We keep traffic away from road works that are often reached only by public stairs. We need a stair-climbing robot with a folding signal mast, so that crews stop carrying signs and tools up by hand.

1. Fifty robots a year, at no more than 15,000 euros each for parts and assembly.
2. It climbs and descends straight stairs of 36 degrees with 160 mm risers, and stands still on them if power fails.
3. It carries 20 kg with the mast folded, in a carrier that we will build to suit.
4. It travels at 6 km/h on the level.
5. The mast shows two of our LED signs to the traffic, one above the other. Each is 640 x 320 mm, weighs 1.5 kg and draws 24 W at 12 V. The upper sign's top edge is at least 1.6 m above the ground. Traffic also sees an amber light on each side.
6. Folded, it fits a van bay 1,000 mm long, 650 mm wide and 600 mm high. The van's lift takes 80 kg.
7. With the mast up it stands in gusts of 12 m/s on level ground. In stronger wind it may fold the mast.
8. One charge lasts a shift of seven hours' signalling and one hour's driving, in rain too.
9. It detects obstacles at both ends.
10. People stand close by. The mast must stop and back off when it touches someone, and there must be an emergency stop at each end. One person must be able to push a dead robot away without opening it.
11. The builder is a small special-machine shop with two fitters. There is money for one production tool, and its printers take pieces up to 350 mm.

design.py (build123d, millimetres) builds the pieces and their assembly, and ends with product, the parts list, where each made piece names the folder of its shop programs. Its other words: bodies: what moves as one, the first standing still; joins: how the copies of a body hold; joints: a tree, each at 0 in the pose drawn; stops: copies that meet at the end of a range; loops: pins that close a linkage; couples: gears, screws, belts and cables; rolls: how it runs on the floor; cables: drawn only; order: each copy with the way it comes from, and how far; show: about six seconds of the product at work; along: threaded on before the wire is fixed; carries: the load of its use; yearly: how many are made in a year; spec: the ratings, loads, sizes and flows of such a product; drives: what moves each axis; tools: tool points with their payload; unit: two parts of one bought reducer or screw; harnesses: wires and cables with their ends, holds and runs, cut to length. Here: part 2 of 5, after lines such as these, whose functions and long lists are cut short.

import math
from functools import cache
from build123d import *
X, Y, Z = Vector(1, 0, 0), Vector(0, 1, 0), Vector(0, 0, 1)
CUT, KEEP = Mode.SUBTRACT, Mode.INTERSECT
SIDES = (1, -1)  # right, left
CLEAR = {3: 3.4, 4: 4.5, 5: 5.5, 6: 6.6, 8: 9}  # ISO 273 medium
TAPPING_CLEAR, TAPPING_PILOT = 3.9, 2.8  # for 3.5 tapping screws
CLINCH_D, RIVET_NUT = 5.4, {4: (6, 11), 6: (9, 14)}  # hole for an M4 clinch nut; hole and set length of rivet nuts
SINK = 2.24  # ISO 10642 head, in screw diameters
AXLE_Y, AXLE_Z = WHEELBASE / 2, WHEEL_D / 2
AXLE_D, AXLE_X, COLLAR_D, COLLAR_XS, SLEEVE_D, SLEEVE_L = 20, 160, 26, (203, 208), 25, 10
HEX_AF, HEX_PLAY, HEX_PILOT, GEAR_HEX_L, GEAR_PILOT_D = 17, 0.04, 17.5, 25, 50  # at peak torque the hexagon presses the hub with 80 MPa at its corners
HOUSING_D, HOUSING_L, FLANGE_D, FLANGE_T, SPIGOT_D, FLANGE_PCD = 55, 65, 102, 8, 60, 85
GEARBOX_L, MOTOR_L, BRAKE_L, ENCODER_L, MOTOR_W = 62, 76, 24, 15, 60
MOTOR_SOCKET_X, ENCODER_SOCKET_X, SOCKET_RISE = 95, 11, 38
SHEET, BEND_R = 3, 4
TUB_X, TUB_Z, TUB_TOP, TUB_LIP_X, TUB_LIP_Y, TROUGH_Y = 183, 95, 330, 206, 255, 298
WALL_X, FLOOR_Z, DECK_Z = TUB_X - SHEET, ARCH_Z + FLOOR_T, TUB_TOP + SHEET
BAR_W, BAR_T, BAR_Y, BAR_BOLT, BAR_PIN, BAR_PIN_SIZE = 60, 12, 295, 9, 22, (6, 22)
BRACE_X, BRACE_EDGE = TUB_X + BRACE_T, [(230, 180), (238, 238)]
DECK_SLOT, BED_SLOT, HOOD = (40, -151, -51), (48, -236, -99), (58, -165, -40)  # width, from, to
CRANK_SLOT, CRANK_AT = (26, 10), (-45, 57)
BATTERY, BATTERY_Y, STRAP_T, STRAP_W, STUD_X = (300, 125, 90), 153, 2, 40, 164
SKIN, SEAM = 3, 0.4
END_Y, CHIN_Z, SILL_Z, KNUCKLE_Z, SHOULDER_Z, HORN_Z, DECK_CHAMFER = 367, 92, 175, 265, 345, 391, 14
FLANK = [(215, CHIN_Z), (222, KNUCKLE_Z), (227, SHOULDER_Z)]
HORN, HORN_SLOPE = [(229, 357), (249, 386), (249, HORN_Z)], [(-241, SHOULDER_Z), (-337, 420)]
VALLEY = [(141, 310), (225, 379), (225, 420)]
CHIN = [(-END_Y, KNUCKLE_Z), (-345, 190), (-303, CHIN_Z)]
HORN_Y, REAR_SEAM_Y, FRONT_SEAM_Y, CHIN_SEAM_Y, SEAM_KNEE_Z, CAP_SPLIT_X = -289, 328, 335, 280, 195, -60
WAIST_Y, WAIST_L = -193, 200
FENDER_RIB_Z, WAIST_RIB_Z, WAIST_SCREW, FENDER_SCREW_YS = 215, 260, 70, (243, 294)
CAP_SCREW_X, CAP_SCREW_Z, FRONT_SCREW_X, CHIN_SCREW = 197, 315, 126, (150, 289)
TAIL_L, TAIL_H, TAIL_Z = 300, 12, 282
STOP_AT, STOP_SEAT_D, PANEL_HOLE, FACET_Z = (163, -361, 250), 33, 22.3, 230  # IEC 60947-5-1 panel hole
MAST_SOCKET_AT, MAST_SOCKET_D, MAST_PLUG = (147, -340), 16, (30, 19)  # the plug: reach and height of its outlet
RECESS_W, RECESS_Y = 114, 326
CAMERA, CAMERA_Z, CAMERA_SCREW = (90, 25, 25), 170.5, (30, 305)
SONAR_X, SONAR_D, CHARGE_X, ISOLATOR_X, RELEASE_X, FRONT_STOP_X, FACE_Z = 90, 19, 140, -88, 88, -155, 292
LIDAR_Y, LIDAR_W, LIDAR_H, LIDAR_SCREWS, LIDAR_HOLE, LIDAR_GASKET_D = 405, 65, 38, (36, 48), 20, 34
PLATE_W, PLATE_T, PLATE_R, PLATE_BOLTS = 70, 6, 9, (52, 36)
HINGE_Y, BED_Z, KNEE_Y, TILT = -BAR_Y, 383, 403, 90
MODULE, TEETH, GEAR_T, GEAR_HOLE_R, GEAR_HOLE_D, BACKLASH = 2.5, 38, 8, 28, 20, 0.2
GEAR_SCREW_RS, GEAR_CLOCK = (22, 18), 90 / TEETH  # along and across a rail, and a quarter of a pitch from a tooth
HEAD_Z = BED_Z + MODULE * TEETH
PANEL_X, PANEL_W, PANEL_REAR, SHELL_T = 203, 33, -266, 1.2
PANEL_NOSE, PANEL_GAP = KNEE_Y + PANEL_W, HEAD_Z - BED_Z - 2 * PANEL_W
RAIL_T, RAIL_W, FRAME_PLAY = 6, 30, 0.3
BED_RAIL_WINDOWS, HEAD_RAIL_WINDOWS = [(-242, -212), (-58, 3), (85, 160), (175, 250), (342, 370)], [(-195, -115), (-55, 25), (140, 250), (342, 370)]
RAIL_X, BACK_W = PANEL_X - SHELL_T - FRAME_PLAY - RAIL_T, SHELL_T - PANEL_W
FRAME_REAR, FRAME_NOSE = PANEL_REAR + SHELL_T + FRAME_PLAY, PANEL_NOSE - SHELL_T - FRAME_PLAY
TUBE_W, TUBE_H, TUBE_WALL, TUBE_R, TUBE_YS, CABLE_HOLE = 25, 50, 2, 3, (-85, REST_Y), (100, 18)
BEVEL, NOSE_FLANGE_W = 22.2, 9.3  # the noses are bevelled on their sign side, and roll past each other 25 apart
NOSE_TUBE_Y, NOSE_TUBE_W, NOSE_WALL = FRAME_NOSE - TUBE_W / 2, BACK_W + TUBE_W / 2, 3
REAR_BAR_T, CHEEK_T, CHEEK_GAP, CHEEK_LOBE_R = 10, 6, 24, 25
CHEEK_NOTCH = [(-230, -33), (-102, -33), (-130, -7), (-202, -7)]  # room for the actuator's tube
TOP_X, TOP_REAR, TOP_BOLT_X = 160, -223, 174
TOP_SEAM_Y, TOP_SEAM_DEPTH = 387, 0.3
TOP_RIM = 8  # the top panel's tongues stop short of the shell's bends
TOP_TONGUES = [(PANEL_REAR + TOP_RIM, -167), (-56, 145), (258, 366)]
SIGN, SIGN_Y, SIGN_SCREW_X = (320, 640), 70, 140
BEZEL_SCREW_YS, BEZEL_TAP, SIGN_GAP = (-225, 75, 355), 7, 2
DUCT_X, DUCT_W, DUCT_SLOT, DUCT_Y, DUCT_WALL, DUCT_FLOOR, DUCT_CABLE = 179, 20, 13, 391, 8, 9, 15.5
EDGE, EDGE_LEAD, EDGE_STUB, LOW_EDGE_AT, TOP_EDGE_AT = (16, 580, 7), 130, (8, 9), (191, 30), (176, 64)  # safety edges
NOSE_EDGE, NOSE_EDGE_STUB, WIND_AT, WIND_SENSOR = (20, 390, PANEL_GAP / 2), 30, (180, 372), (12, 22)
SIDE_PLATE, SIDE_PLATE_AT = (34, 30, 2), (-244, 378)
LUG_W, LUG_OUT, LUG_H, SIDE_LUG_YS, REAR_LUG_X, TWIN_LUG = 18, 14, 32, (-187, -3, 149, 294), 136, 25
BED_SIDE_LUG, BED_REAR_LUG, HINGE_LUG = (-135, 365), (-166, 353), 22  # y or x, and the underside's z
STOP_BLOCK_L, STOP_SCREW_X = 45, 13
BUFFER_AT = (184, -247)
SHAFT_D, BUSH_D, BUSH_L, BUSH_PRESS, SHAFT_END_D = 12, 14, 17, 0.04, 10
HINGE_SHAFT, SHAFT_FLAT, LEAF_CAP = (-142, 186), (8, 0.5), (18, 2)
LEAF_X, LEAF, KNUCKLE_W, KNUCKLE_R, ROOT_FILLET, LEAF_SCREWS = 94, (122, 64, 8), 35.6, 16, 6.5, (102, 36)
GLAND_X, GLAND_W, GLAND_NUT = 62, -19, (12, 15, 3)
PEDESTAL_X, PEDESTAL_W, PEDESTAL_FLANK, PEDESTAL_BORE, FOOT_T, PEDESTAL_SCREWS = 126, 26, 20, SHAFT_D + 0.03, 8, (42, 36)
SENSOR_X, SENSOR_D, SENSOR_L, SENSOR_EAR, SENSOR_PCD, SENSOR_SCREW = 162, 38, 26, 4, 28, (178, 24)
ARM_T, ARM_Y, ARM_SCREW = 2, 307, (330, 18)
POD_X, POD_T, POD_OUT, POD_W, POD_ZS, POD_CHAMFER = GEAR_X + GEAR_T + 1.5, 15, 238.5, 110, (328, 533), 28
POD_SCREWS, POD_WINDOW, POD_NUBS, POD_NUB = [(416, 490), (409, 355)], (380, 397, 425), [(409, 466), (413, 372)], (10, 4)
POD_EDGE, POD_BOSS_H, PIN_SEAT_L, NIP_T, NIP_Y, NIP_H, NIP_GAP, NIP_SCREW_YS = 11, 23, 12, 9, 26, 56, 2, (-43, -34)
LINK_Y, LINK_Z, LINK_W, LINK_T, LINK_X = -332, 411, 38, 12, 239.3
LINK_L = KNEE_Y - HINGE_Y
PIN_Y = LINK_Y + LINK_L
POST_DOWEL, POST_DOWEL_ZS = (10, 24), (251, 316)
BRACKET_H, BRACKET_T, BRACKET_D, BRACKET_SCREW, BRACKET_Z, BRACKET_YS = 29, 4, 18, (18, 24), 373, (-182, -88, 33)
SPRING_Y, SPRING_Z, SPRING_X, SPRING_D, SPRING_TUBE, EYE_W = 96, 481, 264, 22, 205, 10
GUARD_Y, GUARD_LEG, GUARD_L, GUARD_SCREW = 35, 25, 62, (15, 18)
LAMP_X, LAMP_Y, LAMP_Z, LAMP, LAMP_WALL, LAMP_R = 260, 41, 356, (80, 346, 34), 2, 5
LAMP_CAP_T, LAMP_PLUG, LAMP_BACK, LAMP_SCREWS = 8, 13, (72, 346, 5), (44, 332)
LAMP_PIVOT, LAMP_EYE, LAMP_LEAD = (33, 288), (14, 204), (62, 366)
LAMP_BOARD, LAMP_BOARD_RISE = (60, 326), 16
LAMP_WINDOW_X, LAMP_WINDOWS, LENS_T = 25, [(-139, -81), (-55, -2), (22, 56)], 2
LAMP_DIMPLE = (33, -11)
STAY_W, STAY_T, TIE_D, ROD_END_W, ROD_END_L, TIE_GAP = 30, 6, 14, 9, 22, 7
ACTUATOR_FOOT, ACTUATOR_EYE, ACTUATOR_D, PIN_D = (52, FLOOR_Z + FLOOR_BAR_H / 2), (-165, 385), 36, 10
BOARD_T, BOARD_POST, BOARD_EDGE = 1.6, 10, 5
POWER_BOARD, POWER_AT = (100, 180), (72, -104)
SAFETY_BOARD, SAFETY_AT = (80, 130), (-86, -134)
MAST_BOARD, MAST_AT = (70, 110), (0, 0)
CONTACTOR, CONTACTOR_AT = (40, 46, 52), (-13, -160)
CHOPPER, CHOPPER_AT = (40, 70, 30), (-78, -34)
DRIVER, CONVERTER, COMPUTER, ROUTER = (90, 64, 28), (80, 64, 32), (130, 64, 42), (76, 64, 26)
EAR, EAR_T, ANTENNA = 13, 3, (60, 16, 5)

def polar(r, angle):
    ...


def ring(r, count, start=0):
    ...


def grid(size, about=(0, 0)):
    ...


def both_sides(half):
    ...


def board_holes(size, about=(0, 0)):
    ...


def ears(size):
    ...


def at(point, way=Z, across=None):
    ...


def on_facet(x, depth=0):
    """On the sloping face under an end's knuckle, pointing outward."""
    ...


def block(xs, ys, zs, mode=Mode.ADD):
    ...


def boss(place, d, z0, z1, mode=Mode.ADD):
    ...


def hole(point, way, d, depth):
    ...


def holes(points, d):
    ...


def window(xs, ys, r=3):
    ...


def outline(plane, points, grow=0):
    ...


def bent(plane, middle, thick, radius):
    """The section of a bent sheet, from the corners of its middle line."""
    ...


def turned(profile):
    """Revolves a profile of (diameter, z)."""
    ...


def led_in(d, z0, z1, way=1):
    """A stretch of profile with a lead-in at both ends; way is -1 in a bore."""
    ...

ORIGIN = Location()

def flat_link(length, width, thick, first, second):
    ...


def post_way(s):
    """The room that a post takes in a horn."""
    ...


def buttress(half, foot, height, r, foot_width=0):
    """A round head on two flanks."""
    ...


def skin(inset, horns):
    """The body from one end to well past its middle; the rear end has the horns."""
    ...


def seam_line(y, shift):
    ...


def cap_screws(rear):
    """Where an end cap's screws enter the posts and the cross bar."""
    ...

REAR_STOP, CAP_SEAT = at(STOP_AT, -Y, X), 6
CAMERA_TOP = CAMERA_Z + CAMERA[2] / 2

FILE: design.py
@cache
def end_cap(rear):
    recess_top = CHIN[1][1]
    with BuildPart() as room:
        add(skin(SKIN, rear))
        block((-RECESS_W / 2 - 2.5, RECESS_W / 2 + 2.5), (-400, SKIN - RECESS_Y), (100, recess_top + SKIN), CUT)
        for s in SIDES:  # the camera hangs under two shelves
            block((s * (CAMERA_SCREW[0] - 8), s * (CAMERA_SCREW[0] + 8)), (-RECESS_Y, 6 - CAMERA_SCREW[1]), (CAMERA_TOP, CAMERA_TOP + CAP_SEAT), CUT)
        for point in cap_screws(rear):
            boss(at(point, -Y), 18, 0, 60, CUT)
        if rear:
            boss(REAR_STOP, STOP_SEAT_D + 2 * SKIN, -SKIN, 10, CUT)
            block((-TAIL_L / 2 - 4, TAIL_L / 2 + 4), (-400, 2 * SKIN - END_Y), (TAIL_Z - TAIL_H / 2 - 4, TAIL_Z + TAIL_H / 2 + 4), CUT)
    with BuildPart() as reach:
        extrude(outline(Plane.YZ, [*seam_line(REAR_SEAM_Y if rear else FRONT_SEAM_Y, 0), (-400, 80), (-400, 420)]), 300, both=True)
        block((-RECESS_W, RECESS_W), (-400, 6 - CAMERA_SCREW[1]), (100, SEAM_KNEE_Z))
        for point in cap_screws(rear):
            boss(at(point, -Y), BAR_T - 1, 0, 60)
    with BuildPart() as cap:
        add(skin(0, rear))
        add(room.part, mode=CUT)
        add(reach.part, mode=KEEP)
        block((-RECESS_W / 2, RECESS_W / 2), (-400, -RECESS_Y), (100, recess_top), CUT)
        with BuildSketch(Plane.XZ.offset(RECESS_Y)):
            with Locations((0, CAMERA_Z)):
                SlotOverall(CAMERA[0] - 6, CAMERA[2] - 6)
        extrude(amount=-SKIN, mode=CUT)
        for point in cap_screws(rear):
            boss(at(point, -Y), CLEAR[4], 0, CAP_SEAT, CUT)
            boss(at(point, -Y), 8.5, CAP_SEAT, 60, CUT)
        for s in SIDES:
            boss(on_facet(s * SONAR_X), SONAR_D, 1, -SKIN - 1, CUT)
            hole((s * CHIN_SCREW[0], -CHIN_SCREW[1], CHIN_Z), Z, CLEAR[4], SKIN)
            hole((s * CAMERA_SCREW[0], -CAMERA_SCREW[1], CAMERA_TOP), Z, 3.6, CAP_SEAT)
        if rear:
            add([post_way(s) for s in SIDES], mode=CUT)
            boss(REAR_STOP, STOP_SEAT_D + 2 * SKIN, -2 * SKIN, 0)  # on this upright seat the whole head stands outside the skin, even when it is latched
            for d, z0, z1 in ((STOP_SEAT_D, 0, 10), (PANEL_HOLE, -SKIN, 0), (STOP_SEAT_D, -10, -SKIN)):
                boss(REAR_STOP, d, z0, z1, CUT)
            hole((*MAST_SOCKET_AT, DECK_Z), -Z, MAST_SOCKET_D + 0.3, SKIN)
            with BuildSketch(Plane.XZ.offset(END_Y)):
                with Locations((0, TAIL_Z)):
                    SlotOverall(TAIL_L + 0.6, TAIL_H + 0.6)
            extrude(amount=-SKIN, mode=CUT)
            hole((0, -END_Y, TAIL_Z), Y, 10, 2 * SKIN)
        else:
            boss(on_facet(CHARGE_X), PANEL_HOLE, 1, -SKIN - 1, CUT)
            for x in (RELEASE_X, FRONT_STOP_X):
                hole((x, -END_Y, FACE_Z), Y, PANEL_HOLE, SKIN)
            hole((ISOLATOR_X, -END_Y, FACE_Z), Y, 32.4, SKIN)
            hole((0, -END_Y, FACE_Z), Y, LIDAR_HOLE, SKIN)
            block((-PLATE_W / 2 - 0.5, PLATE_W / 2 + 0.5), (-400, -BAR_Y), (LIDAR_Z - 0.4, LIDAR_Z + PLATE_T + 0.4), CUT)
    return cap.part


def cap_part(rear, wide):
    with BuildPart() as part:
        add(end_cap(rear))
        block((CAP_SPLIT_X, 300) if wide else (-300, CAP_SPLIT_X - SEAM / 2), (-400, 0), (0, 420), KEEP)
    return part.part


def make_rear_cap():
    return cap_part(True, True)


def make_rear_corner():
    return cap_part(True, False)


def make_front_cap():
    return cap_part(False, True)


def make_front_corner():
    return cap_part(False, False)


def horn_solid(inset):
    """The horns, which slope down forward beside the bed."""
    with BuildPart() as horns:
        add(skin(inset, True))
        extrude(outline(Plane.YZ, [(-400, 0), (HORN_SLOPE[0][0], 0), *HORN_SLOPE, (-400, 420)], -inset), 300, both=True, mode=KEEP)
        block((-TUB_LIP_X - inset, TUB_LIP_X + inset), (HORN_Y - inset, 0), (0, 420), CUT)
    return horns.part


def side_cover(region, rib, screws, horn=False, axle=True):
    """The right flank inside a region of (y, z), with a rib that is screwed to the tub."""
    root, rib_z, rib_x = (BRACE_X, FENDER_RIB_Z, FLANK[1][0] - 4) if axle else (TUB_X, WAIST_RIB_Z, FLANK[1][0] - 2)
    solids = []
    for inset in (0, SKIN):
        with BuildPart() as body:
            add(skin(inset, False))
            if horn:
                block((-300, 300), (-400, HORN_Y - inset), (0, 420), CUT)
                add(horn_solid(inset))
        solids.append(body.part)
    with BuildPart() as cover:
        add(solids[0])
        add(solids[1], mode=CUT)
        extrude(outline(Plane.YZ.offset(VALLEY[0][0]), region), 150, dir=X, mode=KEEP)
        block((0, TUB_X + SEAM), (-400, 400), (0, DECK_Z), CUT)
        block((0, TUB_LIP_X), (-400, 400), (KNUCKLE_Z, DECK_Z + SEAM), CUT)
        block((0, TUB_LIP_X), (-400, -AXLE_Y), (TUB_Z, KNUCKLE_Z), CUT)
        block((root, rib_x), rib, (rib_z - SKIN / 2, rib_z + SKIN / 2))
        block((root, root + 14), rib, (rib_z - 5, rib_z + 5))
        for y in screws:
            hole((root, y, rib_z), X, TAPPING_PILOT, 12)
        if horn:
            add(post_way(1), mode=CUT)
        if axle:
            hole((TUB_LIP_X, -AXLE_Y, AXLE_Z), X, HOUSING_D + 2, 20)
    return cover.part


def fender(seam, waist, horn):
    region = [*seam_line(seam, SEAM), (-waist - SEAM / 2, 80), (-waist - SEAM / 2, 420)]
    return side_cover(region, (-FENDER_SCREW_YS[1] - 10, -waist - SEAM / 2), [-y for y in FENDER_SCREW_YS], horn)


def mirrored(part, plane=Plane.YZ):
    with BuildPart() as other:
        mirror(part, about=plane)
    return other.part


@cache
def make_rear_fender_right():
    return fender(REAR_SEAM_Y, -WAIST_Y, True)


def make_rear_fender_left():
    return mirrored(make_rear_fender_right())


@cache
def make_front_fender_left():
    return fender(FRONT_SEAM_Y, WAIST_Y + 2 * WAIST_L, False)


def make_front_fender_right():
    return mirrored(make_front_fender_left())


def make_waist_panel():
    half = (WAIST_L - SEAM) / 2
    return side_cover(both_sides([(half, 80), (half, 420)]), (-half, half), (-WAIST_SCREW, WAIST_SCREW), axle=False)


# ---------------------------------------------------------------- Mast
BED_BRACKET_SCREWS = [(y + e * BRACKET_SCREW[0], BRACKET_Z + BRACKET_SCREW[1]) for y in BRACKET_YS for e in SIDES]
HEAD_BRACKET_SCREWS = [(SPRING_Y + BRACKET_SCREW[1], SPRING_Z + e * BRACKET_SCREW[0]) for e in SIDES]
GEAR_SCREWS = ring(GEAR_SCREW_RS[0], 2) + ring(GEAR_SCREW_RS[1], 2, 90)
GEAR_HOLES = ring(GEAR_SCREW_RS[0], 2, GEAR_CLOCK) + ring(GEAR_SCREW_RS[1], 2, 90 + GEAR_CLOCK)
ARM_SCREWS = [(ARM_SCREW[0] - KNEE_Y, e * ARM_SCREW[1]) for e in SIDES]
LEAF_HOLES = [p for s in SIDES for p in grid(LEAF_SCREWS, (s * LEAF_X, 0))]
SIDE_LUGS = [(s * (PANEL_X + LUG_OUT / 2), y) for s in SIDES for y in SIDE_LUG_YS]
REAR_LUGS = [(s * REAR_LUG_X, PANEL_REAR - LUG_OUT / 2) for s in SIDES]
LUG_SCREWS = SIDE_LUGS + REAR_LUGS + [(s * TWIN_LUG, PANEL_REAR - LUG_OUT / 2) for s in SIDES]
BEZEL_SCREWS = [(s * (RAIL_X + RAIL_T / 2), y) for s in SIDES for y in BEZEL_SCREW_YS]
# Holes through the bed's rear: (places in x and w, diameter in the bar, diameter in the shell)
REAR_HOLES = [(LEAF_HOLES, 6, CLEAR[6]), ([(SENSOR_SCREW[0], e * SENSOR_SCREW[1]) for e in SIDES], 3, CLEAR[3]), ([(GLAND_X, GLAND_W)], 13, 13), ([(SENSOR_SCREW[0], 0)], 9, 9)]


def side_holes(bed):
    """Holes through a panel's side: (places in y and w, diameter in the rail, diameter in the shell)."""
    common = [([(KNEE_Y, 0)], BUSH_D, BUSH_D + 0.5), ([(KNEE_Y + y, w) for y, w in GEAR_SCREWS + ARM_SCREWS], 6, CLEAR[6])]
    if bed:
        return common + [([(y, z - BED_Z) for y, z in BED_BRACKET_SCREWS], 5, CLEAR[5]), ([(LAMP_LEAD[0], LAMP_LEAD[1] - BED_Z)], 9, 9)]
    return common + [([(y, HEAD_Z - z) for y, z in HEAD_BRACKET_SCREWS], 5, CLEAR[5]), ([(GUARD_Y + GUARD_SCREW[0], e * GUARD_SCREW[1]) for e in SIDES], 4, CLEAR[4])]


def under_bevel():
    """The corner of a nose, in y and w, that the bezel's lip cuts off."""
    leg = BEVEL + (SHEET + 2 * SEAM) * math.sqrt(2)
    return [(PANEL_NOSE, PANEL_W), (PANEL_NOSE - leg, PANEL_W), (PANEL_NOSE, PANEL_W - leg)]


def rail(bed):
    with BuildPart() as part:
        with BuildSketch():
            with Locations(((FRAME_REAR + FRAME_NOSE) / 2, 0)):
                RectangleRounded(FRAME_NOSE - FRAME_REAR, 2 * RAIL_W, 1)
            Polygon(*under_bevel(), align=None, mode=CUT)
            for points, d, _ in side_holes(bed):
                holes(points, d)
            for span in BED_RAIL_WINDOWS if bed else HEAD_RAIL_WINDOWS:
                window(span, (-17, 17), 12)
        extrude(amount=RAIL_T)
        for y in BEZEL_SCREW_YS * bed:
            hole((y, RAIL_W, RAIL_T / 2), -Y, 3, BEZEL_TAP)
    return part.part


def make_bed_rail():
    return rail(True)


def make_head_rail():
    return rail(False)


def box_tube(plane, width, height, wall, r):
    with BuildSketch(plane) as section:
        RectangleRounded(width, height, r)
        if r > wall:
            RectangleRounded(width - 2 * wall, height - 2 * wall, r - wall, mode=CUT)
        else:
            Rectangle(width - 2 * wall, height - 2 * wall, mode=CUT)
    return section.sketch


def make_cross_tube():
    with BuildPart() as tube:
        extrude(box_tube(Plane.YZ, TUBE_W, TUBE_H, TUBE_WALL, TUBE_R), RAIL_X, both=True)
        for s in SIDES:
            hole((s * CABLE_HOLE[0], -TUBE_W / 2, 0), Y, CABLE_HOLE[1], TUBE_W)
            hole((s * SIGN_SCREW_X, 0, TUBE_H / 2), -Z, RIVET_NUT[4][0], TUBE_WALL)
    return tube.part


def make_nose_tube():
    with BuildPart() as tube:
        extrude(box_tube(Plane.YZ, TUBE_W, TUBE_W, NOSE_WALL, TUBE_R), RAIL_X, both=True)
        for s in SIDES:
            hole((s * TOP_BOLT_X, 0, -TUBE_W / 2), Z, RIVET_NUT[6][0], NOSE_WALL)
            hole((s * STOP_SCREW_X, TUBE_W / 2, 0), -Y, RIVET_NUT[4][0], NOSE_WALL)
        hole((CABLE_HOLE[0], TUBE_W / 2, 0), -Y, EDGE_STUB[0] + 1, TUBE_W)
    return tube.part


def make_rear_bar():
    with BuildPart() as bar:
        with BuildSketch(Plane.XZ):
            Rectangle(2 * RAIL_X, 2 * RAIL_W)
            for points, d, _ in REAR_HOLES:
                holes(points, d)
        extrude(amount=REAR_BAR_T / 2, both=True)
    return bar.part


def make_lever_cheek():
    y0, y1 = FRAME_REAR + REAR_BAR_T, TUBE_YS[0] - TUBE_W / 2
    middle, size, pin = ((y0 + y1) / 2, BACK_W + TUBE_H / 2), (y1 - y0, TUBE_H - 2 * TUBE_R), (ACTUATOR_EYE[0], ACTUATOR_EYE[1] - BED_Z)
    with BuildPart() as cheek:
        with BuildSketch():
            with Locations(middle):
                Rectangle(*size)
            Polygon(*CHEEK_NOTCH, align=None, mode=CUT)
            with Locations(pin):
                Circle(CHEEK_LOBE_R)
            with Locations(middle):
                Rectangle(*size, mode=KEEP)
            holes([pin], PIN_D)
        extrude(amount=CHEEK_T)
    return cheek.part


def top_outline(inset):
    half = [(TOP_X, TOP_REAR)]
    for y0, y1 in TOP_TONGUES:
        half += [(TOP_X, y0), (PANEL_X - TOP_RIM, y0), (PANEL_X - TOP_RIM, y1), (TOP_X, y1)]
    with BuildSketch() as sketch:
        add(outline(Plane.XY, both_sides([*half, (TOP_X, NOSE_TUBE_Y)]), -inset))
        fillet(sketch.vertices(), 1.5)
    return sketch.sketch


def shell(bed):
    """A folded pan; its flanges run on past the bends to close the corners. These are sealed, but for the two that drain the raised panel."""
    half, bend = SHELL_T / 2, 2 * SHELL_T
    floor, wall = half - PANEL_W, (bend + 1 - PANEL_W, RAIL_W)
    middle, reach = (PANEL_REAR + PANEL_NOSE) / 2, (PANEL_NOSE - PANEL_REAR) / 2
    with BuildPart() as pan:
        extrude(bent(Plane.XZ.offset(-middle), both_sides([(half - PANEL_X, RAIL_W), (half - PANEL_X, floor)]), SHELL_T, SHELL_T), reach - bend, both=True)
        extrude(bent(Plane.YZ, [(middle + y, w) for y, w in both_sides([(half - reach, RAIL_W), (half - reach, floor)])], SHELL_T, SHELL_T), PANEL_X - bend, both=True)
        for s in SIDES:
            block((s * PANEL_X, s * (PANEL_X - SHELL_T)), (PANEL_REAR, PANEL_NOSE), wall)
            block((SHELL_T + 0.5 - PANEL_X, PANEL_X - SHELL_T - 0.5), (middle + s * reach, middle + s * (reach - SHELL_T)), wall)
        inner = PANEL_X - SHELL_T
        block((-inner, inner), (FRAME_NOSE, PANEL_NOSE), (NOSE_FLANGE_W, RAIL_W), CUT)
        for s in SIDES:
            extrude(outline(Plane.YZ.offset(s * inner), under_bevel()), SHELL_T, dir=s * X, mode=CUT)
            hole((s * TOP_BOLT_X, NOSE_TUBE_Y, -PANEL_W), Z, CLEAR[6], SHELL_T)
            if bed:
                hole((s * LOW_EDGE_AT[0], LOW_EDGE_AT[1] + EDGE_LEAD, -PANEL_W), Z, EDGE_STUB[0] + 0.4, SHELL_T)
            else:
                hole((s * STOP_SCREW_X, PANEL_NOSE, NOSE_TUBE_W), -Y, CLEAR[4], SHELL_T)
        with BuildSketch(Plane.YZ):
            for points, _, d in side_holes(bed):
                with Locations(*points):
                    Circle(d / 2)
        extrude(amount=PANEL_X, both=True, mode=CUT)
        with BuildSketch(Plane.XY.offset(-PANEL_W)):
            if bed:
                with Locations((0, sum(BED_SLOT[1:]) / 2)):
                    RectangleRounded(BED_SLOT[0], BED_SLOT[2] - BED_SLOT[1], 10)
            else:
                add(top_outline(0))
        extrude(amount=SHELL_T, mode=CUT)
        if bed:
            for points, _, d in REAR_HOLES:
                for x, w in points:
                    hole((x, PANEL_REAR, w), Y, d, SHELL_T)
            for point in board_holes(MAST_BOARD, MAST_AT):
                hole((*point, -PANEL_W), Z, 4.2, SHELL_T)
            hole((CABLE_HOLE[0], PANEL_NOSE, NOSE_TUBE_W), -Y, EDGE_STUB[0] + 0.4, SHELL_T)
    return pan.part


def make_bed_shell():
    return shell(True)


def make_head_shell():
    return shell(False)


def make_top_panel():
    """Its seam is filled with sealant."""
    with BuildPart() as panel:
        extrude(top_outline(SEAM), SHELL_T)
        block((-TOP_X, TOP_X), (TOP_SEAM_Y - SEAM / 2, TOP_SEAM_Y + SEAM / 2), (SHELL_T - TOP_SEAM_DEPTH, SHELL_T), CUT)
    return panel.part


NOSE_PAD = (PANEL_X - SHELL_T - TOP_X, PANEL_NOSE - SHELL_T - TOP_TONGUES[-1][1])


def make_nose_pad():
    """The payload's carrier is bolted down on the two pads."""
    with BuildPart() as pad:
        with BuildSketch():
            with Locations((TOP_X - TOP_BOLT_X, TOP_TONGUES[-1][1] - NOSE_TUBE_Y)):
                RectangleRounded(*NOSE_PAD, 2, align=Align.MIN)
            holes([(0, 0)], CLEAR[6])
        extrude(amount=SHEET)
    return pad.part


def make_side_plate():
    with BuildPart() as plate:
        with BuildSketch():
            RectangleRounded(*SIDE_PLATE[:2], 5)
        extrude(amount=SIDE_PLATE[2])
    return plate.part


def make_knee_duct():
    """Bonded to the nose tube and sealed under the bezel, it closes the slot in which the knee's cable bends; a gland seals the cable in its end wall."""
    rear, arch, foot = DUCT_Y - DUCT_WALL, SHAFT_D / 2 + 1, NOSE_TUBE_W + TUBE_W / 2
    with BuildPart() as duct:
        with BuildSketch(Plane.YZ):
            with Locations((rear, foot)):
                Rectangle(FRAME_NOSE - rear, RAIL_W - foot, align=Align.MIN)
            Polygon(*under_bevel(), align=None, mode=CUT)
            with Locations((KNEE_Y, 0)):
                Rectangle(2 * arch, 2 * arch, mode=CUT)
        extrude(amount=DUCT_W / 2, both=True)
        block((-DUCT_SLOT / 2, DUCT_SLOT / 2), (DUCT_Y, PANEL_NOSE), (DUCT_FLOOR, RAIL_W), CUT)
        half = GLAND_NUT[1] / 2 + 0.25  # the gland's nut drops into a pocket, which keeps it from turning
        block((-half, half), (DUCT_Y - GLAND_NUT[2], DUCT_Y + SEAM), (DUCT_CABLE - half - 1.2, RAIL_W), CUT)
        hole((0, rear, DUCT_CABLE), Y, GLAND_NUT[0] + SEAM, DUCT_WALL)
    return duct.part


def bezel(bed):
    """The frame round a sign, bedded on its pan in sealant; its lip is bent over the nose's bevel. The head's has a tapped ear under each lug."""
    half = SHEET / 2
    inset = polar(half, 45)[0]
    middle = [(PANEL_REAR, PANEL_W - half), (PANEL_NOSE - BEVEL + half - 2 * inset, PANEL_W - half), (PANEL_NOSE - inset, PANEL_W - BEVEL - inset)]
    with BuildPart() as frame:
        extrude(bent(Plane.YZ, middle, SHEET, SHEET), PANEL_X, both=True)
        if not bed:
            with BuildSketch(Plane.XY.offset(RAIL_W)):
                with Locations(*SIDE_LUGS):
                    Rectangle(LUG_OUT, LUG_W)
                with Locations(*REAR_LUGS):
                    Rectangle(LUG_W, LUG_OUT)
                with Locations((0, REAR_LUGS[0][1])):
                    Rectangle(2 * TWIN_LUG + LUG_W, LUG_OUT)
            extrude(amount=SHEET)
        drilling = [(BEZEL_SCREWS, CLEAR[3]), ([(s * BUFFER_AT[0], BUFFER_AT[1]) for s in SIDES], CLEAR[6]), ([WIND_AT], WIND_SENSOR[0] + 0.3),
                    ([(s * TOP_EDGE_AT[0], TOP_EDGE_AT[1] + EDGE_LEAD) for s in SIDES], EDGE_STUB[0] + 0.4)] if bed else [(LUG_SCREWS, 3)]
        with BuildSketch():
            with Locations((0, SIGN_Y)):
                RectangleRounded(SIGN[0] + 2 * SIGN_GAP, SIGN[1] + 2 * SIGN_GAP, SIGN_GAP)
            with Locations((-DUCT_X if bed else DUCT_X, PANEL_NOSE)):
                RectangleRounded(DUCT_SLOT, 2 * (PANEL_NOSE - DUCT_Y), 1)
            for points, d in drilling:
                with Locations(*points):
                    Circle(d / 2)
        extrude(amount=PANEL_W, mode=CUT)
    return frame.part


def make_bed_bezel():
    return bezel(True)


def make_head_bezel():
    return bezel(False)


def lug(xs):
    with BuildPart() as part:
        with BuildSketch() as plan:
            Rectangle(2 * xs[-1] + LUG_W, LUG_OUT)
            chamfer(plan.vertices().group_by(Axis.Y)[0], 1)
            holes([(x, 0) for x in sorted({0, *xs})], 3.6)
        extrude(amount=LUG_H)
    return part.part


def make_lug():
    return lug([0])


def make_twin_lug():
    return lug([-TWIN_LUG, TWIN_LUG])


def make_hinge_lug():
    return lug([-HINGE_LUG, HINGE_LUG])


def make_leaf_cap():
    with BuildPart() as cap:
        with BuildSketch():
            RectangleRounded(LEAF[0], LEAF_CAP[0], 2)
        extrude(amount=LEAF_CAP[1])
    return cap.part


def make_stop_block():
    """On the head's nose: it comes to rest on the safety edge of the bed's when the mast stands straight."""
    with BuildPart() as stop:
        with BuildSketch():
            RectangleRounded(STOP_BLOCK_L, TUBE_W, 2)
        extrude(amount=PANEL_GAP / 2)
        with Locations(*[(s * STOP_SCREW_X, 0, PANEL_GAP / 2) for s in SIDES]):
            CounterBoreHole(CLEAR[4] / 2, 4.25, PANEL_GAP / 2 - CAP_SEAT)
        hole((0, TUBE_W / 2, PANEL_GAP / 4), -Y, 7, TUBE_W)
    return stop.part


LEAF_REACH = PANEL_REAR - HINGE_Y


def knuckle_section():
    return buttress(KNUCKLE_R, LEAF[2], LEAF_REACH, KNUCKLE_R, LEAF[1])


def make_hinge_leaf():
    with BuildPart() as leaf:
        with BuildSketch():
            RectangleRounded(*LEAF[:2], 2)
            holes(grid(LEAF_SCREWS), CLEAR[6])
            holes([(GLAND_X - LEAF_X, GLAND_W)], 12)  # M12 x 1.5
        extrude(amount=LEAF[2])
        extrude(knuckle_section(), KNUCKLE_W / 2, both=True)
        hole((-KNUCKLE_W / 2, 0, LEAF_REACH), X, BUSH_D, KNUCKLE_W)
    return leaf.part


HINGE_SHAFT_OUTSIDE = led_in(SHAFT_D, *HINGE_SHAFT)


def make_hinge_shaft():
    with BuildPart() as shaft:
        turned([(0, HINGE_SHAFT[0]), *HINGE_SHAFT_OUTSIDE, (0, HINGE_SHAFT[1])])
        for s in SIDES:  # flats for the upper set screws
            block((-SHAFT_D, SHAFT_D), (SHAFT_D / 2 - SHAFT_FLAT[1], SHAFT_D), [s * PEDESTAL_X + e * SHAFT_FLAT[0] / 2 for e in SIDES], CUT)
    return shaft.part


KNEE_END, KNEE_TAP = POD_X + POD_T - 0.5, 12
KNEE_SHAFT_END = [(SHAFT_D, POD_X - 0.3), (SHAFT_D - 0.6, POD_X), (SHAFT_END_D - 0.03, POD_X), *led_in(SHAFT_END_D - 0.03, 0, KNEE_END)[2:]]
KNEE_SHAFT_OUTSIDE = [(d, -z) for d, z in reversed(KNEE_SHAFT_END)] + KNEE_SHAFT_END


def make_knee_shaft():
    with BuildPart() as shaft:
        turned([(0, -KNEE_END), *KNEE_SHAFT_OUTSIDE, (0, KNEE_END)])
        for s in SIDES:
            hole((0, 0, s * KNEE_END), -s * Z, 6, KNEE_TAP)
    return shaft.part


def make_sensor_bracket():
    """Holds the angle sensor's case to the bed; the origin lies on the bed's rear face, behind the lead."""
    ear = SENSOR_X - SENSOR_EAR - SENSOR_SCREW[0]
    with BuildPart() as bracket:
        with BuildSketch():
            RectangleRounded(-2 * ear, 2 * RAIL_W, 2)
            holes([(0, e * SENSOR_SCREW[1]) for e in SIDES], 3.6)
            holes([(0, 0)], 9)
        extrude(amount=SENSOR_EAR)
        extrude(Pos(ear, 0, 0) * buttress(SENSOR_D / 2 + 6, SENSOR_EAR, LEAF_REACH, SENSOR_D / 2), SENSOR_EAR, dir=X)
        for y, d in ((0, 19), (-SENSOR_PCD / 2, 3.6), (SENSOR_PCD / 2, 3.6)):
            hole((ear, y, LEAF_REACH), X, d, SENSOR_EAR)
    return bracket.part


GEAR_TIP_R = MODULE * (TEETH / 2 + 1)


def make_gear():
    """Its screws fit two ways only, 19 teeth apart, and every gear meshes with every other either way."""
    pitch = MODULE * TEETH / 2
    base, root = pitch * math.cos(math.radians(20)), pitch - 1.25 * MODULE

    def involute(r):
        angle = math.acos(min(base / r, 1))
        return math.degrees(math.tan(angle) - angle)

    def flank(r, hand):
        half_gap = 90 / TEETH + math.degrees(BACKLASH / 2 / pitch) + involute(r) - involute(pitch)
        return polar(r, hand * half_gap)

    with BuildSketch() as gap:
        with BuildLine():
            for hand in SIDES:
                ThreePointArc(*[flank(r, hand) for r in (root, pitch, GEAR_TIP_R + 0.2)])
            for r in (root, GEAR_TIP_R + 0.2):
                Line(flank(r, 1), flank(r, -1))
        make_face()
    with BuildPart() as gear:
        with BuildSketch():
            Circle(GEAR_TIP_R)
            with PolarLocations(0, TEETH, 180 / TEETH):
                add(gap.sketch, mode=CUT)
            holes([(0, 0)], BUSH_D)
            holes(ring(GEAR_HOLE_R, 4, 45 + GEAR_CLOCK), GEAR_HOLE_D)
        extrude(amount=GEAR_T)
        with Locations(*[(*p, GEAR_T) for p in GEAR_HOLES]):
            CounterSinkHole(CLEAR[6] / 2, SINK * 6 / 2, counter_sink_angle=90)
    return gear.part


def make_gear_arm():
    with BuildPart() as arm:
        with BuildSketch() as plan:
            Rectangle(KNEE_Y - ARM_Y, 2 * RAIL_W, align=(Align.MAX, Align.CENTER))
            fillet(plan.vertices().group_by(Axis.X)[0], 3)
            Circle(RAIL_W)
            holes([(0, 0)], BUSH_D + 0.5)
            holes(GEAR_SCREWS + ARM_SCREWS, CLEAR[6])
        extrude(amount=ARM_T)
    return arm.part


def in_pod(y, z):
    return y - KNEE_Y, z - BED_Z


def pod_outline(inset):
    with BuildSketch() as sketch:
        with Locations(in_pod(KNEE_Y, sum(POD_ZS) / 2)):
            Rectangle(POD_W - 2 * inset, POD_ZS[1] - POD_ZS[0] - 2 * inset)
        chamfer(sketch.vertices(), POD_CHAMFER - 0.6 * inset)
    return sketch.sketch


POD_SHAFTS, POD_PIN, MESH_W = [in_pod(KNEE_Y, z) for z in (BED_Z, HEAD_Z)], in_pod(PIN_Y, LINK_Z), (HEAD_Z - BED_Z) / 2
NIP_SCREWS = [(y, MESH_W) for y in NIP_SCREW_YS]


@cache
def make_pod_plate_right():
    """A boss brings the knee pin's seat out to the link."""
    with BuildPart() as plate:
        with BuildSketch():
            Polygon(*[in_pod(*p) for p in POD_SCREWS[::-1]], POD_SHAFTS[1], (POD_PIN[0], MESH_W), POD_PIN, align=None)
            offset(amount=POD_EDGE)
            holes(POD_SHAFTS, SHAFT_END_D)
            holes([POD_PIN], 8)
            holes([in_pod(*p) for p in POD_SCREWS], 4)
            holes(NIP_SCREWS, 3)
        extrude(amount=POD_T)
        boss(Pos(*POD_PIN), 2 * POD_EDGE, POD_T, POD_BOSS_H)
        hole((*POD_PIN, POD_BOSS_H), -Z, BUSH_D, PIN_SEAT_L)
    return plate.part


def make_pod_plate_left():
    return mirrored(make_pod_plate_right())


def nip_outline(e):
    """Fills the wedge in which the gears run together, ahead of (1) or behind (-1) their mesh."""
    with BuildSketch() as sketch:
        outer = POD_W / 2 - (SKIN + SEAM) * (e < 0)  # the rear guard stands inside the cover's skirt
        with Locations((e * (NIP_Y + outer) / 2, MESH_W)):
            Rectangle(outer - NIP_Y, NIP_H)
        holes(POD_SHAFTS, 2 * (GEAR_TIP_R + NIP_GAP))
    return sketch.sketch


def make_nip_guard():
    with BuildPart() as guard:
        extrude(nip_outline(-1), NIP_T)
        with Locations(*[(*p, NIP_T) for p in NIP_SCREWS]):
            CounterBoreHole(1.8, 3.25, SKIN)
    return guard.part

@cache
def make_pod_cover_right():
    """Its skirt closes round both gears, and ends just short of the panels."""
    depth, back = POD_OUT - POD_X, Pos(0, 0, -NIP_T)
    with BuildPart() as cover:
        extrude(back * pod_outline(0), NIP_T + depth)
        extrude(back * pod_outline(SKIN), NIP_T + depth - SKIN, mode=CUT)
        extrude(back * nip_outline(1), NIP_T + depth)
        for point in POD_SCREWS:
            place = Pos(*in_pod(*point))
            boss(place, 13, POD_T, depth)
            boss(place, CLEAR[4], POD_T, depth, CUT)
            boss(place, 8.5, depth - SKIN, depth, CUT)
        with Locations(*[(*in_pod(*p), depth) for p in POD_NUBS]):
            Cone(POD_NUB[0] / 2, POD_NUB[0] / 2 - 1, POD_NUB[1], align=(Align.CENTER, Align.CENTER, Align.MIN))
        block((-POD_W, POD_WINDOW[0] - KNEE_Y), [z - BED_Z for z in POD_WINDOW[1:]], (depth - SKIN, depth), CUT)
    return cover.part


def make_pod_cover_left():
    return mirrored(make_pod_cover_right())


def make_long_link():
    return flat_link(LINK_L, LINK_W, LINK_T, BUSH_D, BUSH_D)


BRACKET_HOLES = [(e * BRACKET_SCREW[0], BRACKET_SCREW[1]) for e in SIDES]
BRACKET_TAP = 17


def bracket_outline():
    with BuildSketch() as sketch:
        Polygon((0, 0), *BRACKET_HOLES, align=None)
        offset(amount=BRACKET_D / 2 + 0.5)
    return sketch.sketch


def make_side_bracket():
    with BuildPart() as bracket:
        with BuildSketch():
            add(bracket_outline())
            holes(BRACKET_HOLES, CLEAR[5])
        extrude(amount=BRACKET_T)
        boss(ORIGIN, BRACKET_D, BRACKET_T, BRACKET_H)
        hole((0, 0, BRACKET_H), -Z, 6, BRACKET_TAP)
    return bracket.part


def make_spring_guard():
    with BuildPart() as guard:
        extrude(outline(Plane.XY, [(0, 0), (GUARD_LEG, 0), (GUARD_LEG, SHEET), (SHEET, SHEET), (SHEET, GUARD_LEG), (0, GUARD_LEG)]), GUARD_L / 2, both=True)
        for e in SIDES:
            hole((0, GUARD_SCREW[0], e * GUARD_SCREW[1]), X, CLEAR[4], SHEET)
    return guard.part


# ---------------------------------------------------------------- Amber lamps
def in_lamp(y, z):
    return y - LAMP_Y, z - LAMP_Z


LAMP_TUBE_HOLES = [(grid(LAMP_SCREWS), TAPPING_CLEAR), ([(s * x, y) for s in SIDES for x, y in (in_lamp(*p) for p in (LAMP_LEAD, LAMP_PIVOT, LAMP_EYE))], 9)]
TIE_FOOT = (BRACKET_YS[0], BRACKET_Z)
TIE_L, TIE_TAP = math.dist(TIE_FOOT, LAMP_EYE) - 2 * ROD_END_L, 18


def make_lamp_stay():
    feet = [(y - LAMP_PIVOT[0], BRACKET_Z - LAMP_PIVOT[1]) for y in BRACKET_YS[1:]]
    with BuildPart() as stay:
        with BuildSketch() as plan:
            for y, z in feet:
                SlotCenterPoint((y / 2, z / 2), (y, z), STAY_W)
            fillet(plan.vertices().sort_by_distance((-STAY_W / 2, STAY_W, 0))[0], 4)
            holes([(0, 0), *feet], CLEAR[6])
        extrude(amount=STAY_T)
    return stay.part


def make_tie_rod():
    with BuildPart() as tie:
        boss(ORIGIN, TIE_D, 0, TIE_L)
        hole((0, 0, 0), Z, 6, TIE_TAP)
        hole((0, 0, TIE_L), -Z, 6, TIE_TAP)
    return tie.part


def make_lamp_back():
    with BuildPart() as back:
        with BuildSketch():
            RectangleRounded(*LAMP_BACK[:2], 2)
            holes([in_lamp(*LAMP_PIVOT), in_lamp(*LAMP_EYE)], 6)
            holes([in_lamp(*LAMP_LEAD)], 9)
            holes(grid(LAMP_SCREWS), TAPPING_CLEAR)
            for span in LAMP_WINDOWS:
                window((-LAMP_WINDOW_X, LAMP_WINDOW_X), span, 6)
        extrude(amount=LAMP_BACK[2])
    return back.part


def make_lamp_tube():
    """Drilled alike left and right of its middle, so that it serves both sides."""
    with BuildPart() as tube:
        extrude(box_tube(Plane.XZ, LAMP[0], LAMP[2], LAMP_WALL, LAMP_R), LAMP[1] / 2, both=True)
        for points, d in LAMP_TUBE_HOLES:
            for point in points:
                hole((*point, -LAMP[2] / 2), Z, d, LAMP_WALL)
    return tube.part


def make_lamp_cap():
    """Hollow behind a thin lens: with the mast up the upper cap faces the traffic, and the board's end LEDs shine through it."""
    play = 2 * LAMP_WALL + 0.4
    with BuildPart() as cap:
        with BuildSketch():
            RectangleRounded(LAMP[0], LAMP[2], LAMP_R)
        extrude(amount=-LAMP_CAP_T)
        chamfer(cap.edges().group_by(Axis.Z)[0], 2.5)
        with BuildSketch():
            with Locations((0, -0.2)):
                RectangleRounded(LAMP[0] - play, LAMP[2] - play, LAMP_R - LAMP_WALL)
        extrude(amount=LAMP_PLUG)
        slot = LAMP_BOARD_RISE - LAMP[2] / 2
        wall = (LAMP[2] - play) / 2 - LENS_T
        for half, ys in ((LAMP_BOARD[0] / 2 - 1.5, (slot - 1.5, wall)), (LAMP_SCREWS[0] / 2 - 5, (-wall, slot))):
            block((-half, half), ys, (LENS_T - LAMP_CAP_T, LAMP_PLUG), CUT)
        block((-LAMP_BOARD[0] / 2 - 0.2, LAMP_BOARD[0] / 2 + 0.2), (slot - 0.1, slot + BOARD_T + 0.2), ((LAMP[1] - LAMP_BOARD[1]) / 2 - 0.1, LAMP_PLUG), CUT)
        for s in SIDES:
            hole((s * LAMP_SCREWS[0] / 2, LAMP_WALL - LAMP[2] / 2, (LAMP[1] - LAMP_SCREWS[1]) / 2), Y, TAPPING_PILOT, 11)
            hole((s * LAMP_DIMPLE[0], LAMP_DIMPLE[1], -LAMP_CAP_T), Z, 4, 1)
    return cap.part


# ---------------------------------------------------------------- Bare boards
def bare_board(size, drilled=True):
    with BuildPart() as board:
        with BuildSketch():
            Rectangle(*size)
            if drilled:
                holes(board_holes(size), 3.2)
        extrude(amount=BOARD_T)
    return board.part


def make_power_board():
    return bare_board(POWER_BOARD)


def make_safety_board():
    return bare_board(SAFETY_BOARD)


def make_mast_board():
    return bare_board(MAST_BOARD)


def make_lamp_board():
    return bare_board(LAMP_BOARD, False)


# ---------------------------------------------------------------- Standard parts
HEADS = {"ISO7380": {3: (5.7, 1.65, 2), 4: (7.6, 2.2, 2.5), 5: (9.5, 2.75, 3), 6: (10.5, 3.3, 4), 8: (14, 4.4, 5)},
         "ISO4762": {3: (5.5, 3, 2.5), 4: (7, 4, 3), 5: (8.5, 5, 4), 6: (10, 6, 5), 8: (13, 8, 6)},
         "ISO10642": {4: (8.96, 0, 2.5), 5: (11.2, 0, 3), 6: (13.4, 0, 4)}, "ISO4026": {4: (4, 0, 2), 5: (5, 0, 2.5)}, "TAPPING": {3.5: (6.6, 2.9, 2)}}  # across, high, key
SCREWS = {  # each screw without a lock nut goes into its metal thread with medium threadlocker
    "Housing bolt": "ISO4762 M8x25", "Hub bolt": "ISO7380 M8x20", "Cap screw": "ISO10642 M5x45", "Rim bolt": "ISO4762 M4x50",
    "Bar bolt": "ISO7380 M6x20", "Chin screw": "ISO7380 M4x8", "Clevis bolt": "ISO4762 M6x20", "Post bolt": "ISO7380 M8x25",
    "Cover screw": "TAPPING 3.5x13", "Wall screw": "ISO7380 M3x6", "Tray screw": "ISO7380 M4x10", "Unit screw": "ISO7380 M3x6",
    "Board screw": "ISO7380 M3x6", "End screw": "ISO7380 M4x12", "Belly screw": "ISO10642 M4x8", "Camera screw": "ISO4762 M3x10",
    "Plate bolt": "ISO7380 M6x20", "Lidar screw": "ISO7380 M3x10", "Pedestal bolt": "ISO7380 M6x25", "Deck bolt": "ISO7380 M6x16",
    "Deck screw": "ISO7380 M4x8", "Set screw": "ISO4026 M5x10", "Leaf bolt": "ISO7380 M6x20", "Nose bolt": "ISO7380 M6x16",
    "Stop screw": "ISO7380 M4x20", "Gear screw": "ISO10642 M6x20", "Arm bolt": "ISO7380 M6x10", "Bracket screw": "ISO4762 M5x12",
    "Guard screw": "ISO7380 M4x10", "Stay bolt": "ISO7380 M6x16", "Tie bolt": "ISO7380 M6x25", "Lamp bolt": "ISO7380 M6x30",
    "Eye bolt": "ISO7380 M6x25", "Lamp screw": "TAPPING 3.5x16", "Sensor screw": "ISO7380 M3x8", "Foot screw": "ISO7380 M3x12",
    "Sign screw": "ISO7380 M4x25", "Bezel screw": "ISO7380 M3x8", "Lug screw": "ISO4762 M3x35", "Shaft bolt": "ISO7380 M6x12",
    "Pod screw": "ISO7380 M4x16", "Link bolt": "ISO7380 M8x40", "Knee bolt": "ISO7380 M8x55", "Spring bolt": "ISO7380 M6x50",
    "Hub screw": "ISO4026 M4x4", "Fender screw": "TAPPING 3.5x19", "Nip screw": "ISO7380 M3x12", "Knee screw": "ISO7380 M5x20", "Pad bolt": "ISO7380 M6x20",
}


@cache
def screw(name):
    kind, size = SCREWS[name].split()
    d, length = (float(v) for v in size.lstrip("M").split("x"))
    across, high, key = HEADS[kind][d]
    head = {"ISO4762": [(d, 0), (across, 0), (across, high)], "ISO10642": [(d, (d - across) / 2), (across, 0)], "ISO4026": [(d, 0)]}.get(
        kind, [(d, 0), (across, 0), (across, 0.2 * high), (0.85 * across, 0.55 * high), (0.5 * across, high)])
    with BuildPart() as part:
        turned([(0, -length), (0.76 * d, -length), (d, 0.12 * d - length), *head, (0, high)])
        with BuildSketch(Plane.XY.offset(high)):
            RegularPolygon(key / 2, 6, major_radius=False)
        extrude(amount=-0.4 * d, mode=CUT)
    return part.part


def stack(*steps, bore=0):
    """A round part from steps of (diameter, from, to)."""
    with BuildPart() as part:
        for step in steps:
            boss(ORIGIN, *step)
        if bore:
            Hole(bore / 2)
    return part.part


def nut(d, flats, high, collar=0):
    with BuildPart() as part:
        with BuildSketch():
            RegularPolygon(flats / 2, 6, major_radius=False)
        extrude(amount=high)
        if collar:
            boss(ORIGIN, 0.9 * flats, high, collar)
        Hole(d / 2)
    return part.part


def rivet_nut(d):  # the bulge that the setting tool draws up behind the wall is left out
    across, length = RIVET_NUT[d]
    with BuildPart() as part:
        add(stack((across, -length, 0), bore=d))
        boss(ORIGIN, d + 0.8, -d, 0, CUT)
    return part.part


def open_ring(d, bore, thick, gap):
    with BuildPart() as clip:
        add(stack((d, 0, thick), bore=bore))
        block((0, d), (-gap / 2, gap / 2), (0, thick), CUT)
    return clip.part


def make_post_dowel():
    d, length = POST_DOWEL
    with BuildPart() as dowel:
        boss(ORIGIN, d, 0, length)
        chamfer(dowel.edges().filter_by(GeomType.CIRCLE), 1)
    return dowel.part


def make_rod_end():  # ball, shank and lock nut as one solid
    with BuildPart() as end:
        Cylinder(10, ROD_END_W - 2.4)
        Cylinder(4.5, ROD_END_W)
        boss(at((0, 0, 0), X), 10, 10, ROD_END_L)
        boss(at((0, 0, 0), X), 6, 8, ROD_END_L + 14)
        Hole(3.05)
    return end.part


# ---------------------------------------------------------------- Bought units
MOTOR_END, BRAKE_END = -GEARBOX_L - MOTOR_L, -GEARBOX_L - MOTOR_L - BRAKE_L
LEVER_Z, LEVER_R, LEVER_LEAN, RELEASE_L = MOTOR_END - 8, 54, 30, 45


def square(width, corner, z0, z1):
    with BuildPart() as part:
        block((-width / 2, width / 2), (-width / 2, width / 2), (z0, z1))
        chamfer(part.edges().filter_by(Axis.Z), corner)
    return part.part


def make_gearbox_case():
    with BuildPart() as case:
        add([square(80, 5, -10, 0), square(MOTOR_W, 6, -GEARBOX_L, 14 - GEARBOX_L)])
        boss(ORIGIN, MOTOR_W - 1, 14 - GEARBOX_L, -10)
        boss(ORIGIN, GEAR_PILOT_D - 0.05, 0, 3)
        boss(ORIGIN, 48, -42.2, -6, CUT)
        Hole(15.03)
        for point in ring(FLANGE_PCD / 2, 4, 45):
            hole((*point, 0), -Z, 8, 10)
    return case.part


def make_gearbox_carrier():
    with BuildPart() as carrier:
        add(stack((46, -42, -6.2), (30, -6.2, 3.8)))
        boss(ORIGIN, 11, -42, -26, CUT)
        with BuildSketch(Plane.XY.offset(AXLE_X - WALL_X - 1)):
            RegularPolygon(HEX_AF / 2, 6, major_radius=False)
        extrude(amount=GEAR_HEX_L, mode=CUT)
    return carrier.part


def make_motor_stator():
    with BuildPart() as stator:
        add(square(MOTOR_W, 6, MOTOR_END, -GEARBOX_L))
        block((-8, 8), (MOTOR_W / 2, SOCKET_RISE), (MOTOR_SOCKET_X - WALL_X - 10, MOTOR_SOCKET_X - WALL_X + 10))
        boss(ORIGIN, 31, MOTOR_END + 8, -GEARBOX_L - 8, CUT)
        Hole(5.03)
    return stator.part


def make_motor_rotor():
    """Sun pinion, magnets, brake disc and code disc on one shaft."""
    return stack((10, BRAKE_END - 10, -28), (30, MOTOR_END + 8.2, -GEARBOX_L - 8.2), (42, MOTOR_END - 8, MOTOR_END - 4), (30, BRAKE_END - 8, BRAKE_END - 6))


def make_motor_brake():
    with BuildPart() as brake:
        boss(ORIGIN, 56, BRAKE_END, MOTOR_END)
        boss(ORIGIN, 14, BRAKE_END, MOTOR_END, CUT)
        boss(ORIGIN, 45, MOTOR_END - 8.3, MOTOR_END - 3.7, CUT)
        lever = at((0, 0, LEVER_Z), Y)  # the release: drawn away from the motor, it lifts the brake
        boss(lever, 5, 26, LEVER_R - 6)
        boss(lever, 10, LEVER_R - 6, LEVER_R + 6)
        boss(Pos(0, LEVER_R, LEVER_Z), 2.5, -5, 5, CUT)
    return brake.part


def make_motor_encoder():
    with BuildPart() as encoder:
        boss(ORIGIN, 50, BRAKE_END - ENCODER_L, BRAKE_END)
        block((-10, 10), (20, SOCKET_RISE), (ENCODER_SOCKET_X - WALL_X - 6, ENCODER_SOCKET_X - WALL_X + 6))
        boss(ORIGIN, 36, BRAKE_END - 12, BRAKE_END, CUT)
    return encoder.part


ACTUATOR_L, STROKE_RESERVE = math.dist(ACTUATOR_FOOT, ACTUATOR_EYE), 8  # the mast takes 184 of the stroke of 200
ACTUATOR_SOCKETS, ACTUATOR_MOTOR_X, CRANK_OFFSET = [(25, 12, 34), (25, -12, 34)], -47, -13
ACROSS = at((0, 0, 0), X)


def eye(z, reach, d, width, bore):
    boss(Pos(0, 0, z) * ACROSS, d, -width / 2, width / 2)
    block((-width / 2, width / 2), (-0.36 * d, 0.36 * d), (z, z + reach))
    boss(Pos(0, 0, z) * ACROSS, bore, -width / 2, width / 2, CUT)


def make_actuator_body():
    with BuildPart() as body:
        with BuildSketch(Plane.XY.offset(20)):
            SlotCenterPoint((ACTUATOR_MOTOR_X / 2, 0), (0, 0), 44)
        extrude(amount=28)
        with BuildSketch(Plane.XY.offset(20)):  # the hand drive winds the mast of a dead robot up, off the bay cover
            with Locations((CRANK_AT[0], CRANK_OFFSET)):
                RegularPolygon(3, 6, major_radius=False)
        extrude(amount=8, mode=CUT)
        boss(ORIGIN, ACTUATOR_D, 48, ACTUATOR_L - 30)
        boss(Pos(ACTUATOR_MOTOR_X, 0), 42, 48, 165)
        for x, y, z in ACTUATOR_SOCKETS:
            block((0, x), (y - 9, y + 9), (z - 7, z + 7))
        eye(0, 20, 22, CHEEK_GAP - 0.6, PIN_D + 0.02)
        boss(ORIGIN, 22.1, 30, ACTUATOR_L, CUT)
    return body.part


def make_actuator_rod():
    """Its eye is screwed in or out, and locked, to leave the reserve at both ends of the mast's travel."""
    end = ACTUATOR_L - 30 + STROKE_RESERVE
    with BuildPart() as rod:
        boss(ORIGIN, 22, 30 + STROKE_RESERVE, end)
        add(Pos(0, 0, end) * nut(12, 18, 5))
        boss(ORIGIN, 12, end, ACTUATOR_L - 12)
        eye(ACTUATOR_L, -14, 22, CHEEK_GAP - 0.6, PIN_D + 0.02)
    return rod.part


SPRING_L = math.dist((SPRING_Y, SPRING_Z), (PIN_Y, LINK_Z))


def make_spring_cylinder():
    with BuildPart() as cylinder:
        boss(ORIGIN, SPRING_D, 16, SPRING_TUBE)
        fillet(cylinder.edges().filter_by(GeomType.CIRCLE), 2)
        eye(0, 17, 22, EYE_W, SHAFT_D + 0.05)
        boss(ORIGIN, 10.06, 50, SPRING_TUBE, CUT)
    return cylinder.part


def make_spring_rod():
    return stack((10, 54, SPRING_TUBE + 4), (17, SPRING_TUBE + 4, SPRING_TUBE + 26))


def make_spring_eye():
    with BuildPart() as fitting:
        boss(ORIGIN, 18, SPRING_TUBE + 26, SPRING_L - 14)
        eye(SPRING_L, -15, 22, EYE_W, SHAFT_D + 0.05)
    return fitting.part


def unit(size, sockets=()):
    """A case with two ears; sockets are ((x, y, z), way) of raised mouths."""
    with BuildPart() as case:
        with BuildSketch():
            RectangleRounded(*size[:2], 3)
        extrude(amount=size[2])
        with BuildSketch():
            RectangleRounded(24, size[1] + 2 * EAR, 3)
            holes(ears(size), CLEAR[3])
        extrude(amount=EAR_T)
        for mouth, way in sockets:
            with Locations(at(mouth, way, Y if abs(way.X) else X)):
                Box(18, 13, 4, align=(Align.CENTER, Align.CENTER, Align.MAX))
    return case.part


def top_sockets(size, xs):
    return [((x, size[1] / 2 + 2, size[2] - 8), Y) for x in xs]


DRIVER_SOCKETS = {"motor": ((0, -12, DRIVER[2] + 2), Z), "encoder": ((0, 18, DRIVER[2] + 2), Z),
                  **{(name, e): ((e * (DRIVER[0] / 2 + 2), y, 14), e * X) for name, y in (("power", -16), ("bus", 16)) for e in SIDES}}
COMPUTER_SOCKETS = dict(zip(("router", "supply", "rear", "front", "lidar"), top_sockets(COMPUTER, (-52, -26, 0, 26, 52))))
ROUTER_SOCKETS = dict(zip(("aerial", "supply", "lan"), top_sockets(ROUTER, (-26, 0, 26))))
CONVERTER_SOCKETS = dict(zip(("in", "out"), top_sockets(CONVERTER, (-24, 24))))
CONTACTOR_SOCKETS = {"main": ((0, 12, CONTACTOR[2] + 2), Z), "coil": ((0, -12, CONTACTOR[2] + 2), Z)}
CHOPPER_SOCKET = ((0, -20, CHOPPER[2] + 2), Z)
BATTERY_SOCKET = (115, 36, BATTERY[2] + 3)
CHARGE_PORT = (-BATTERY_SOCKET[0], *BATTERY_SOCKET[1:])


def make_battery():
    with BuildPart() as battery:
        Box(*BATTERY, align=(Align.CENTER, Align.CENTER, Align.MIN))
        fillet(battery.edges(), 5)
        for x, y, z in (BATTERY_SOCKET, CHARGE_PORT):
            block((x - 11, x + 11), (y - 7, y + 7), (z - 4, z))
    return battery.part
